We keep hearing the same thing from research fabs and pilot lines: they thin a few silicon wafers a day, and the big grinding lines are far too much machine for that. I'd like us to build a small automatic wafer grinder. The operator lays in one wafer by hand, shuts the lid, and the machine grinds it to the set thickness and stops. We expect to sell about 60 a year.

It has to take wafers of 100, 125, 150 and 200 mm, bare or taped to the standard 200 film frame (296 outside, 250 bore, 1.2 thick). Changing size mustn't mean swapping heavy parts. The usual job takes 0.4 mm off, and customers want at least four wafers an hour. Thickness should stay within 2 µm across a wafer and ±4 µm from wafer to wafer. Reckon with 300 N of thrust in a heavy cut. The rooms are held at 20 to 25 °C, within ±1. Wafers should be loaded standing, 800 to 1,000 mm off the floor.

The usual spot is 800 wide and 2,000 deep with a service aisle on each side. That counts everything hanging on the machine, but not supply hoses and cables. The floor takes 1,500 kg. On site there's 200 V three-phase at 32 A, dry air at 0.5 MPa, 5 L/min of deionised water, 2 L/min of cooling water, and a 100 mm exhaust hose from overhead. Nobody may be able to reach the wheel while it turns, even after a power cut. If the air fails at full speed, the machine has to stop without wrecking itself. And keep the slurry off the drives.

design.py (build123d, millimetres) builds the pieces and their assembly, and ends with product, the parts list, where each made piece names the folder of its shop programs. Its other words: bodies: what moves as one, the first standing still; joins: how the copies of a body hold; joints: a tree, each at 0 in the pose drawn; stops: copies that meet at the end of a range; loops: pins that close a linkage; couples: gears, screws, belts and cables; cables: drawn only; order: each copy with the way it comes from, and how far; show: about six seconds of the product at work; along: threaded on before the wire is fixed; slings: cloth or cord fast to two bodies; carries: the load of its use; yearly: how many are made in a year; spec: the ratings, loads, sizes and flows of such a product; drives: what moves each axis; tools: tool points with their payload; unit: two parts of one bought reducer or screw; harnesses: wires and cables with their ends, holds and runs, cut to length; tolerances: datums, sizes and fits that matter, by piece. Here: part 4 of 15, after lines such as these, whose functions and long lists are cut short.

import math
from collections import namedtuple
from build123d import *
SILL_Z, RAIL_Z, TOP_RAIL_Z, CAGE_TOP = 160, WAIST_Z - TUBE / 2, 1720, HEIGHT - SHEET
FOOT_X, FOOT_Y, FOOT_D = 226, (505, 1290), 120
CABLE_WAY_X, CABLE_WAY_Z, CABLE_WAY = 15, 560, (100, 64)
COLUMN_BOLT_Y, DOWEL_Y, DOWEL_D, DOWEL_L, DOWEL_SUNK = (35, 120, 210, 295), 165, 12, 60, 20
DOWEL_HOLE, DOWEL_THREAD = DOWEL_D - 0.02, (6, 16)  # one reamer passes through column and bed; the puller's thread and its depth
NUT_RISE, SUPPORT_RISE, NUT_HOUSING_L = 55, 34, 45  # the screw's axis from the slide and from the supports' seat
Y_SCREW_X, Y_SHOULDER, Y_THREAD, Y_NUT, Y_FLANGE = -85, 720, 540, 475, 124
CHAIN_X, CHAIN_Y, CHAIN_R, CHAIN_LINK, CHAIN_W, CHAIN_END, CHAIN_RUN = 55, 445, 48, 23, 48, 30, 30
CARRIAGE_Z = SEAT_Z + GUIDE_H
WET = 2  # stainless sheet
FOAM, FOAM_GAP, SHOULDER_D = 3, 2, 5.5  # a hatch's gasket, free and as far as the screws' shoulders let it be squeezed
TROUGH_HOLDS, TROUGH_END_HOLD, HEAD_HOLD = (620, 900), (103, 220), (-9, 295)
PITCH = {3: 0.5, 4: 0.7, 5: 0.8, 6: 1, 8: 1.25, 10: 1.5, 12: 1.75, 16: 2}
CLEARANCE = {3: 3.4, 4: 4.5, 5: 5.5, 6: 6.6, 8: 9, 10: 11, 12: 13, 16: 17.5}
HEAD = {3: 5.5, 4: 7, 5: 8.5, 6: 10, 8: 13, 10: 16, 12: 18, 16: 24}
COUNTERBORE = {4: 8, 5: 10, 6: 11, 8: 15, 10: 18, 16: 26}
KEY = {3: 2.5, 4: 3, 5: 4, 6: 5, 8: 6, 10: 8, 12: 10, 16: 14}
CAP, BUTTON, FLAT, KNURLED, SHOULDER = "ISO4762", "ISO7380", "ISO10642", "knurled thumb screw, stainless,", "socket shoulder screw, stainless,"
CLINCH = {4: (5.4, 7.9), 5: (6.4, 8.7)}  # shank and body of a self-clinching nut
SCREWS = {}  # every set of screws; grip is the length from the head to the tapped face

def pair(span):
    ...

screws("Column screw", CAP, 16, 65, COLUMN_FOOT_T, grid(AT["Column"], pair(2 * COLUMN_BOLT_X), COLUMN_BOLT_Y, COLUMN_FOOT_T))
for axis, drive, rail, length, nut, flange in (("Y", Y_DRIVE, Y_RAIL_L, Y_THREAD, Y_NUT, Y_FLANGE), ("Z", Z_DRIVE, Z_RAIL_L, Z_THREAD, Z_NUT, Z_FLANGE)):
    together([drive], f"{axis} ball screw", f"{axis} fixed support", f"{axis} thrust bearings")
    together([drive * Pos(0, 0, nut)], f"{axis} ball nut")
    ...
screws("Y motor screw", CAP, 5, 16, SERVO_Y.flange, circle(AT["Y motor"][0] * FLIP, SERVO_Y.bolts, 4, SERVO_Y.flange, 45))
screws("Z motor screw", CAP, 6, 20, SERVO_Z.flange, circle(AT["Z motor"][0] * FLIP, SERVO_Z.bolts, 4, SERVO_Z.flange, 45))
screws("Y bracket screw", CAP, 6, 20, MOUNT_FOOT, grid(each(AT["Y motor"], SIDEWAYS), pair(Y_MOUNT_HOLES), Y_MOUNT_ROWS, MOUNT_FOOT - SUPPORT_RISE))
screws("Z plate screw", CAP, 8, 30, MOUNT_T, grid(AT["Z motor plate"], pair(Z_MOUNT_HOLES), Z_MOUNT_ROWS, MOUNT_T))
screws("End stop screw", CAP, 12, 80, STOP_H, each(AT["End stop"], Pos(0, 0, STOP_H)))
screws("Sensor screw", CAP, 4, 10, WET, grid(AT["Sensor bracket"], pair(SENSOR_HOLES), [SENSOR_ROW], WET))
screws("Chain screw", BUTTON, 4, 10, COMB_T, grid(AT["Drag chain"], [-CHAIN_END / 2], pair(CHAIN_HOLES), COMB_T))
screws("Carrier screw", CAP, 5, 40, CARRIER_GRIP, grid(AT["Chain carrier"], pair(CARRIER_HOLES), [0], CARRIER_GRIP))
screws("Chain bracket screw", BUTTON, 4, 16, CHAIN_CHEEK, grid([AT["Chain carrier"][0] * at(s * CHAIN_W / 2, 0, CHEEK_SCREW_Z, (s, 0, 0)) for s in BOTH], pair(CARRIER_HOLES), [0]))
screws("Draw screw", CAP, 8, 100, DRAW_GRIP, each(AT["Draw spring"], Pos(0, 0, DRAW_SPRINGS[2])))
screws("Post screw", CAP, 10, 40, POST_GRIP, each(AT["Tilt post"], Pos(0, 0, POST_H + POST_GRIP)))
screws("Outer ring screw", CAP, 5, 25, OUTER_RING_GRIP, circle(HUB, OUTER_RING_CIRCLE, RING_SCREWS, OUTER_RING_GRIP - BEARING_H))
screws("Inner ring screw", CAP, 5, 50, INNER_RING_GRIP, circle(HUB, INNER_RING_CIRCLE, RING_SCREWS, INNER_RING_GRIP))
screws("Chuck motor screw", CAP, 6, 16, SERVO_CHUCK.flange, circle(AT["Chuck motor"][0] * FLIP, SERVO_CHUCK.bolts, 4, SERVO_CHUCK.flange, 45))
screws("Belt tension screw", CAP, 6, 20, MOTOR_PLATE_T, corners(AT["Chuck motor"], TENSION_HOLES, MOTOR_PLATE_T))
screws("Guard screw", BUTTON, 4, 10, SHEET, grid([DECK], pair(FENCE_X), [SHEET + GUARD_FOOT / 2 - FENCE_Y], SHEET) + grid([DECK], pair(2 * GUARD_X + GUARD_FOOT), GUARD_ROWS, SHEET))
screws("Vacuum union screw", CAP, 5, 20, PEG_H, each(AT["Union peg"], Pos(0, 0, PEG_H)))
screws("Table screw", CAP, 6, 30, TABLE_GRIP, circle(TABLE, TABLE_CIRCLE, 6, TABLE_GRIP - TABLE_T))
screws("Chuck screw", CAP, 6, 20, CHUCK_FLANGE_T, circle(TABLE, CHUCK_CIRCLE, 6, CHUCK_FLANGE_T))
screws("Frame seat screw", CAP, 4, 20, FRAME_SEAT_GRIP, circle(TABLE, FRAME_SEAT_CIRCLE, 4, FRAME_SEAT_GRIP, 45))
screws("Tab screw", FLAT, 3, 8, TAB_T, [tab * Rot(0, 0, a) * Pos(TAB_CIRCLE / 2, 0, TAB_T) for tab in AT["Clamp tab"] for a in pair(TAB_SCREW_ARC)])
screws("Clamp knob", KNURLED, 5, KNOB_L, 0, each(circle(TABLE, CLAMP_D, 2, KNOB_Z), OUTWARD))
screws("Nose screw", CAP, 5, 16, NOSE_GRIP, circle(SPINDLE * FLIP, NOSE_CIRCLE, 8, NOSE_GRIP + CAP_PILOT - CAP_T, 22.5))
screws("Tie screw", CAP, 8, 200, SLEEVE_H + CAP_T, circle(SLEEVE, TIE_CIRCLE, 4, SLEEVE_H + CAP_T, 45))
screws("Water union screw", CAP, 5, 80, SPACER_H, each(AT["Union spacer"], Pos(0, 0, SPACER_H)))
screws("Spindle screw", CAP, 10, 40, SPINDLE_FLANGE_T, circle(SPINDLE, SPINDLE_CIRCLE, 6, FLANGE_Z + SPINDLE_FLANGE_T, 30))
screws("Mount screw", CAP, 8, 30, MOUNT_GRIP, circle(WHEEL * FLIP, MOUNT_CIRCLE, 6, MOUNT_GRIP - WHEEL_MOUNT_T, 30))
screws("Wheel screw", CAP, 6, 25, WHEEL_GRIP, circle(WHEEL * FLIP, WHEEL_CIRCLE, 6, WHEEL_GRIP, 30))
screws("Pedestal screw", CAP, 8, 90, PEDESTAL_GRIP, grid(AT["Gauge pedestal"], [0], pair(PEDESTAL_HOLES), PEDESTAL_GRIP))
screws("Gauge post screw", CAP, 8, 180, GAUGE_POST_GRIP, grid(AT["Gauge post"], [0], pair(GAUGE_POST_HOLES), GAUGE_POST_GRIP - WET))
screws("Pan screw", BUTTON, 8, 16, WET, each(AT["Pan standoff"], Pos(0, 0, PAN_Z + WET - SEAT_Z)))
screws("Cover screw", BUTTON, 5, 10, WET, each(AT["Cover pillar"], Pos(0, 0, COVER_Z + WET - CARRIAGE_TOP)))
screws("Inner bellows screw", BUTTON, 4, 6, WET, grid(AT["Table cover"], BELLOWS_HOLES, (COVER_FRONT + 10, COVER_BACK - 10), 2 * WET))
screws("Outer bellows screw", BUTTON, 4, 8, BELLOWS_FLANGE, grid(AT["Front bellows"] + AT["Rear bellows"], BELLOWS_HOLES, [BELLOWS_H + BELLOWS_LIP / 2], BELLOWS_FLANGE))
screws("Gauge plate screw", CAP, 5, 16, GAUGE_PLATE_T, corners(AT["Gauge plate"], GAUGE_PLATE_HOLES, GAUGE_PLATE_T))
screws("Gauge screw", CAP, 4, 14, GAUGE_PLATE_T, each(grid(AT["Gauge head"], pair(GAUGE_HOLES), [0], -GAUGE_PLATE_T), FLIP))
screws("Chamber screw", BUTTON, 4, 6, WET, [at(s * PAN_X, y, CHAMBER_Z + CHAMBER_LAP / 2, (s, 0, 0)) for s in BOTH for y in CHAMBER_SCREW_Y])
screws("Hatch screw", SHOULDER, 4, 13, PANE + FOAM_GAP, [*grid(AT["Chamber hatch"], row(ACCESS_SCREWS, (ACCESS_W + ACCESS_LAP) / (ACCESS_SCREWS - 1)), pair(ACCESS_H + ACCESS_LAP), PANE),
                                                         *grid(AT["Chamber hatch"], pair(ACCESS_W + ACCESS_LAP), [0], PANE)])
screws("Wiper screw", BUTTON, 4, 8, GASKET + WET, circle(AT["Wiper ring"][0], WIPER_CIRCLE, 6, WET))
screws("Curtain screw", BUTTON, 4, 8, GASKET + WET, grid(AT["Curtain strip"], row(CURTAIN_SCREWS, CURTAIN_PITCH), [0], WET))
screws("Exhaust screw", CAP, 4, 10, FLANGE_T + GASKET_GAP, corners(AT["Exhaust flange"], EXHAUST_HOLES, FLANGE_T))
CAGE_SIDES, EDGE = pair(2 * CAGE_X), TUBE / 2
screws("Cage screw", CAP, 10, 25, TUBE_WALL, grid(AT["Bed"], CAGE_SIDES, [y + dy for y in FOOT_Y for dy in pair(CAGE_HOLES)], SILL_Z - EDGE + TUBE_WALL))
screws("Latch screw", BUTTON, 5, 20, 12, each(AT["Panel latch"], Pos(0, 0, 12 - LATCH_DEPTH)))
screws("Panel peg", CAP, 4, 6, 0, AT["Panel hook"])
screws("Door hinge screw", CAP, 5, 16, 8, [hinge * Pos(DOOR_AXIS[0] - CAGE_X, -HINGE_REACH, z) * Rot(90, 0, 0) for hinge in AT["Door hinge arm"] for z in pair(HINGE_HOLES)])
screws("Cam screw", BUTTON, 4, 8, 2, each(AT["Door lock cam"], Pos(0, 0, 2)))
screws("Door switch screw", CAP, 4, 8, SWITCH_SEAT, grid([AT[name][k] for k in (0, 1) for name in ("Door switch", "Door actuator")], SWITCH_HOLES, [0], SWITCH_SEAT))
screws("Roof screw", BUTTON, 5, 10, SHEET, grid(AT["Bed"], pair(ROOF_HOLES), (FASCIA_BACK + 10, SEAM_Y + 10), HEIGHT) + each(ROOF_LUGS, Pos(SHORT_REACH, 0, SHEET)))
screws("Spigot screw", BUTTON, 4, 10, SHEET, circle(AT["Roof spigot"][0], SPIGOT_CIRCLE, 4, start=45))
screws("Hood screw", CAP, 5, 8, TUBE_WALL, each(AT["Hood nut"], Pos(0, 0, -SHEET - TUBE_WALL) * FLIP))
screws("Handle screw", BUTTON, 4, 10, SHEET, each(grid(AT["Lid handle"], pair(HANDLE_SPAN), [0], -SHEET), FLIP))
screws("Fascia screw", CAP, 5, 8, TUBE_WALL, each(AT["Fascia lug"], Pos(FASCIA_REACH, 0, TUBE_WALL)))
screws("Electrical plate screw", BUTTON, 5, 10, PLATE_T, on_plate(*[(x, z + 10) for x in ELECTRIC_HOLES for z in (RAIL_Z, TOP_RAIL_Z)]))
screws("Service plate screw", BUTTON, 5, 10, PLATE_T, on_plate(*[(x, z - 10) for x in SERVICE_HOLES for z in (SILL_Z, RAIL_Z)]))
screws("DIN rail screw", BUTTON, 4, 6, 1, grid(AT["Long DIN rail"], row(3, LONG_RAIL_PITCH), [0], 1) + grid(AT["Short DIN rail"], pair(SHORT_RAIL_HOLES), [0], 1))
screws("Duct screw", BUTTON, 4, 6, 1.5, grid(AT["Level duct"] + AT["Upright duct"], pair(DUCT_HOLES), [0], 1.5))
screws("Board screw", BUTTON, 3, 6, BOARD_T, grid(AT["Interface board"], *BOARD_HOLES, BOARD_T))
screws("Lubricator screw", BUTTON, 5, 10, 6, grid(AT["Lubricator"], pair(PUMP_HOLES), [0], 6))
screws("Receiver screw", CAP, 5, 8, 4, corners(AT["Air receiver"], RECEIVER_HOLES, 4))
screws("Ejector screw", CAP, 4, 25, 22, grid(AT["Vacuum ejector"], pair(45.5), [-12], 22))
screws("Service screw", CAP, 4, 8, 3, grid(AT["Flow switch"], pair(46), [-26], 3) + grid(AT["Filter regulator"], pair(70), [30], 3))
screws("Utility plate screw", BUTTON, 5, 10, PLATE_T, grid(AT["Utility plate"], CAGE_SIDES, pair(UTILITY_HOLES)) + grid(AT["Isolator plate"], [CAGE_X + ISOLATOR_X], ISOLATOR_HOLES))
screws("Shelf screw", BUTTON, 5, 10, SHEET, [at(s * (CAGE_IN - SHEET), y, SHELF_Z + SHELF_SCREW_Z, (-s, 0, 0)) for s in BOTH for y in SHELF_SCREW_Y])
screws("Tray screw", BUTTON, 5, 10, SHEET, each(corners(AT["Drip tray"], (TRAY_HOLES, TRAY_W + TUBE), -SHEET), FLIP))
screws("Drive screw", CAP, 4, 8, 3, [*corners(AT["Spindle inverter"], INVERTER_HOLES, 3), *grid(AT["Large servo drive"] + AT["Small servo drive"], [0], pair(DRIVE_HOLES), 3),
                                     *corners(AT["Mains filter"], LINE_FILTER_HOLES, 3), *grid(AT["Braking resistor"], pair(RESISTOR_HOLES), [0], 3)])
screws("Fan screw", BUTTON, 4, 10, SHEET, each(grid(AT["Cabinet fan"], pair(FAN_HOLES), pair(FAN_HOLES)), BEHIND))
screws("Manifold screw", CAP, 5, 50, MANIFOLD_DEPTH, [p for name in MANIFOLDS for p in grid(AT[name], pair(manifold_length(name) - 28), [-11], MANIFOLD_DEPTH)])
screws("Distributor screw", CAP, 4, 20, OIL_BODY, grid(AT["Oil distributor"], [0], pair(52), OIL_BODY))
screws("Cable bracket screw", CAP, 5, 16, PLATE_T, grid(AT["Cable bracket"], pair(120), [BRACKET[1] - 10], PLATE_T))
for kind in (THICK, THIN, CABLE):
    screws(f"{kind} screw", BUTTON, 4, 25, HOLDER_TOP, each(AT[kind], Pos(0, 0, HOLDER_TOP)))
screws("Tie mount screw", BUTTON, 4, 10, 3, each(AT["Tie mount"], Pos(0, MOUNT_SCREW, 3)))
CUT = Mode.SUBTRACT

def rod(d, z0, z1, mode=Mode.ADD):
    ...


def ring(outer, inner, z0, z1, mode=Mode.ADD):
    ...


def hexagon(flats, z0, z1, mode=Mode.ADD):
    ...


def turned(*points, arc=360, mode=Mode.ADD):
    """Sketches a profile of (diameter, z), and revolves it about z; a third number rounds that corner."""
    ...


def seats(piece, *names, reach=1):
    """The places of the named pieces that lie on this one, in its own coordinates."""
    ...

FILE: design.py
def tapped(piece, *names):
    """Tapped holes for these screws, three pitches deeper than they go in."""
    for name in names:
        _, d, length, grip = SCREWS[name]
        if places := seats(piece, name, reach=grip + 5):
            with Locations(places):
                rod(d, -grip, -length - 3 * PITCH[d], CUT)


def drilled(piece, *names, sunk=0):
    """Clearance holes for these screws, counterbored if sunk."""
    for name in names:
        _, d, _, grip = SCREWS[name]
        with Locations(seats(piece, name, reach=grip + 1)):
            rod(CLEARANCE[d], 0, -grip, CUT)
            if sunk:
                rod(COUNTERBORE[d], 0, sunk, CUT)


def holes(piece, name, d, z0=-5, z1=5, reach=5):
    """A hole at each copy of the named piece."""
    with Locations(seats(piece, name, reach=reach)):
        rod(d, z0, z1, CUT)


def clinch_holes(sheet):
    holes(sheet, "Sheet nut", CLINCH[4][0], -WET, 0, reach=1)


# ---------------------------------------------------------------- standard parts


def make_screw(name):
    standard, d, length, grip = SCREWS[name]
    tip = min(0.12 * d, 0.6)
    shank = [(0, -length), (d - 2 * tip, -length), (d, tip - length)]
    with BuildPart() as screw:
        if standard == CAP:
            turned(*shank, (d, 0), (HEAD[d], 0), (HEAD[d], 0.9 * d), (0.9 * HEAD[d], d), (0, d))
            hexagon(KEY[d], 0.45 * d, d, CUT)
        elif standard == BUTTON:
            head = 1.9 * d if d < 6 else 1.75 * d
            turned(*shank, (d, 0), (head, 0), (head, 0.08 * d), (0.8 * head, 0.33 * d), (0.45 * head, 0.55 * d), (0, 0.55 * d))
            hexagon(0.62 * d, 0.2 * d, d, CUT)
        elif standard == FLAT:
            turned(*shank, (d, -0.62 * d), (2.24 * d, 0), (0, 0))
            hexagon(0.62 * d, -0.45 * d, 0, CUT)
        elif standard == SHOULDER:
            turned(*shank, (d, -grip), (SHOULDER_D, -grip), (SHOULDER_D, 0), (2.5 * d, 0), (2.5 * d, 0.6 * d), (2.2 * d, 0.75 * d), (0, 0.75 * d))
            hexagon(0.62 * d, 0.2 * d, d, CUT)
        else:
            turned(*shank, (d, 0), (15, 0), (16, 0.5), (16, 6.5), (15, 7), (0, 7))
            with PolarLocations(8.2, 18):
                rod(1.2, 0, 7, CUT)
    return screw.part


def make_set_screw(d, length):
    with BuildPart() as screw:
        turned((0, -length), (0.76 * d, -length), (d, 0.12 * d - length), (d, 0), (0, 0))
        hexagon(d / 2, -0.4 * length, 0, CUT)
    return screw.part


def make_nut(d, flats, height):
    with BuildPart() as nut:
        hexagon(flats, 0, height)
        edge = min(0.06 * flats, 0.3 * height)
        turned((d, 0), (0.98 * flats, 0), (1.2 * flats, edge), (1.2 * flats, height - edge), (0.98 * flats, height), (d, height), mode=Mode.INTERSECT)
    return nut.part


def make_clinch_nut(d):
    shank, body = CLINCH[d]
    with BuildPart() as nut:
        turned((d, -0.9), (shank, -0.9), (shank, 0), (body, 0), (body, 2), (d, 2))
    return nut.part


def make_sleeve(outer, inner, height):
    with BuildPart() as sleeve:
        ring(outer, inner, 0, height)
    return sleeve.part


def make_dowel(d, length):
    with BuildPart() as dowel:
        rod(d, 0, length)
        chamfer(dowel.edges().filter_by(GeomType.CIRCLE), 0.1 * d)
    return dowel.part


def make_pull_dowel():  # ISO 8735
    thread_d, depth = DOWEL_THREAD
    with BuildPart() as dowel:
        add(make_dowel(DOWEL_D, DOWEL_L))
        rod(thread_d, DOWEL_L - depth, DOWEL_L, CUT)
    return dowel.part


def make_o_ring(bore, cord):
    with BuildPart() as seal:
        Torus((bore + cord) / 2, cord / 2)
    return seal.part


def make_grommet(hole, sheet, bore=0):
    with BuildPart() as grommet:
        turned((bore, -2), (hole, -2), (hole + 3, 0), (hole, 0), (hole, sheet), (hole + 5, sheet), (hole + 3, sheet + 2), (bore, sheet + 2))
    return grommet.part


def make_weld_stud(d=4, length=8, collar=None):
    flange, height = collar or (d + 1.5, 0.8)
    with BuildPart() as stud:
        turned((0, 0), (flange, 0), (flange, height), (d, height), (d, length - 0.4), (d - 0.8, length), (0, length))
    return stud.part


def make_levelling_foot():
    with BuildPart() as foot:
        turned((0, 0), (FOOT_D, 0), (FOOT_D, 12, 3), (50, 24), (24, 24), (24, 150), (0, 150))
        hexagon(36, 24, 42)
    return foot.part


# ---------------------------------------------------------------- bed, column and slides


Y_LEDGE = CARRIAGE_Z - NUT_RISE - SUPPORT_RISE
Y_LEDGE_X = (Y_SCREW_X - 46, Y_SCREW_X + 44)
Y_LEDGES = ((Y_SHOULDER - Y_THREAD - 27, Y_SHOULDER - Y_THREAD + 15), (Y_SHOULDER - 5, Y_SHOULDER + Y_FLANGE))
TROUGH_PADS = ((CHAIN_X - 26, CHAIN_X + 26, CHAIN_Y - 260, CHAIN_Y + 50), *[(CABLE_WAY_X - 56, CABLE_WAY_X + 62, y - 20, y + 20) for y in TROUGH_HOLDS],
               tuple(v + reach for v in TROUGH_END_HOLD for reach in pair(40)))
LUG_W, LUG_Z = 110, SILL_Z - EDGE
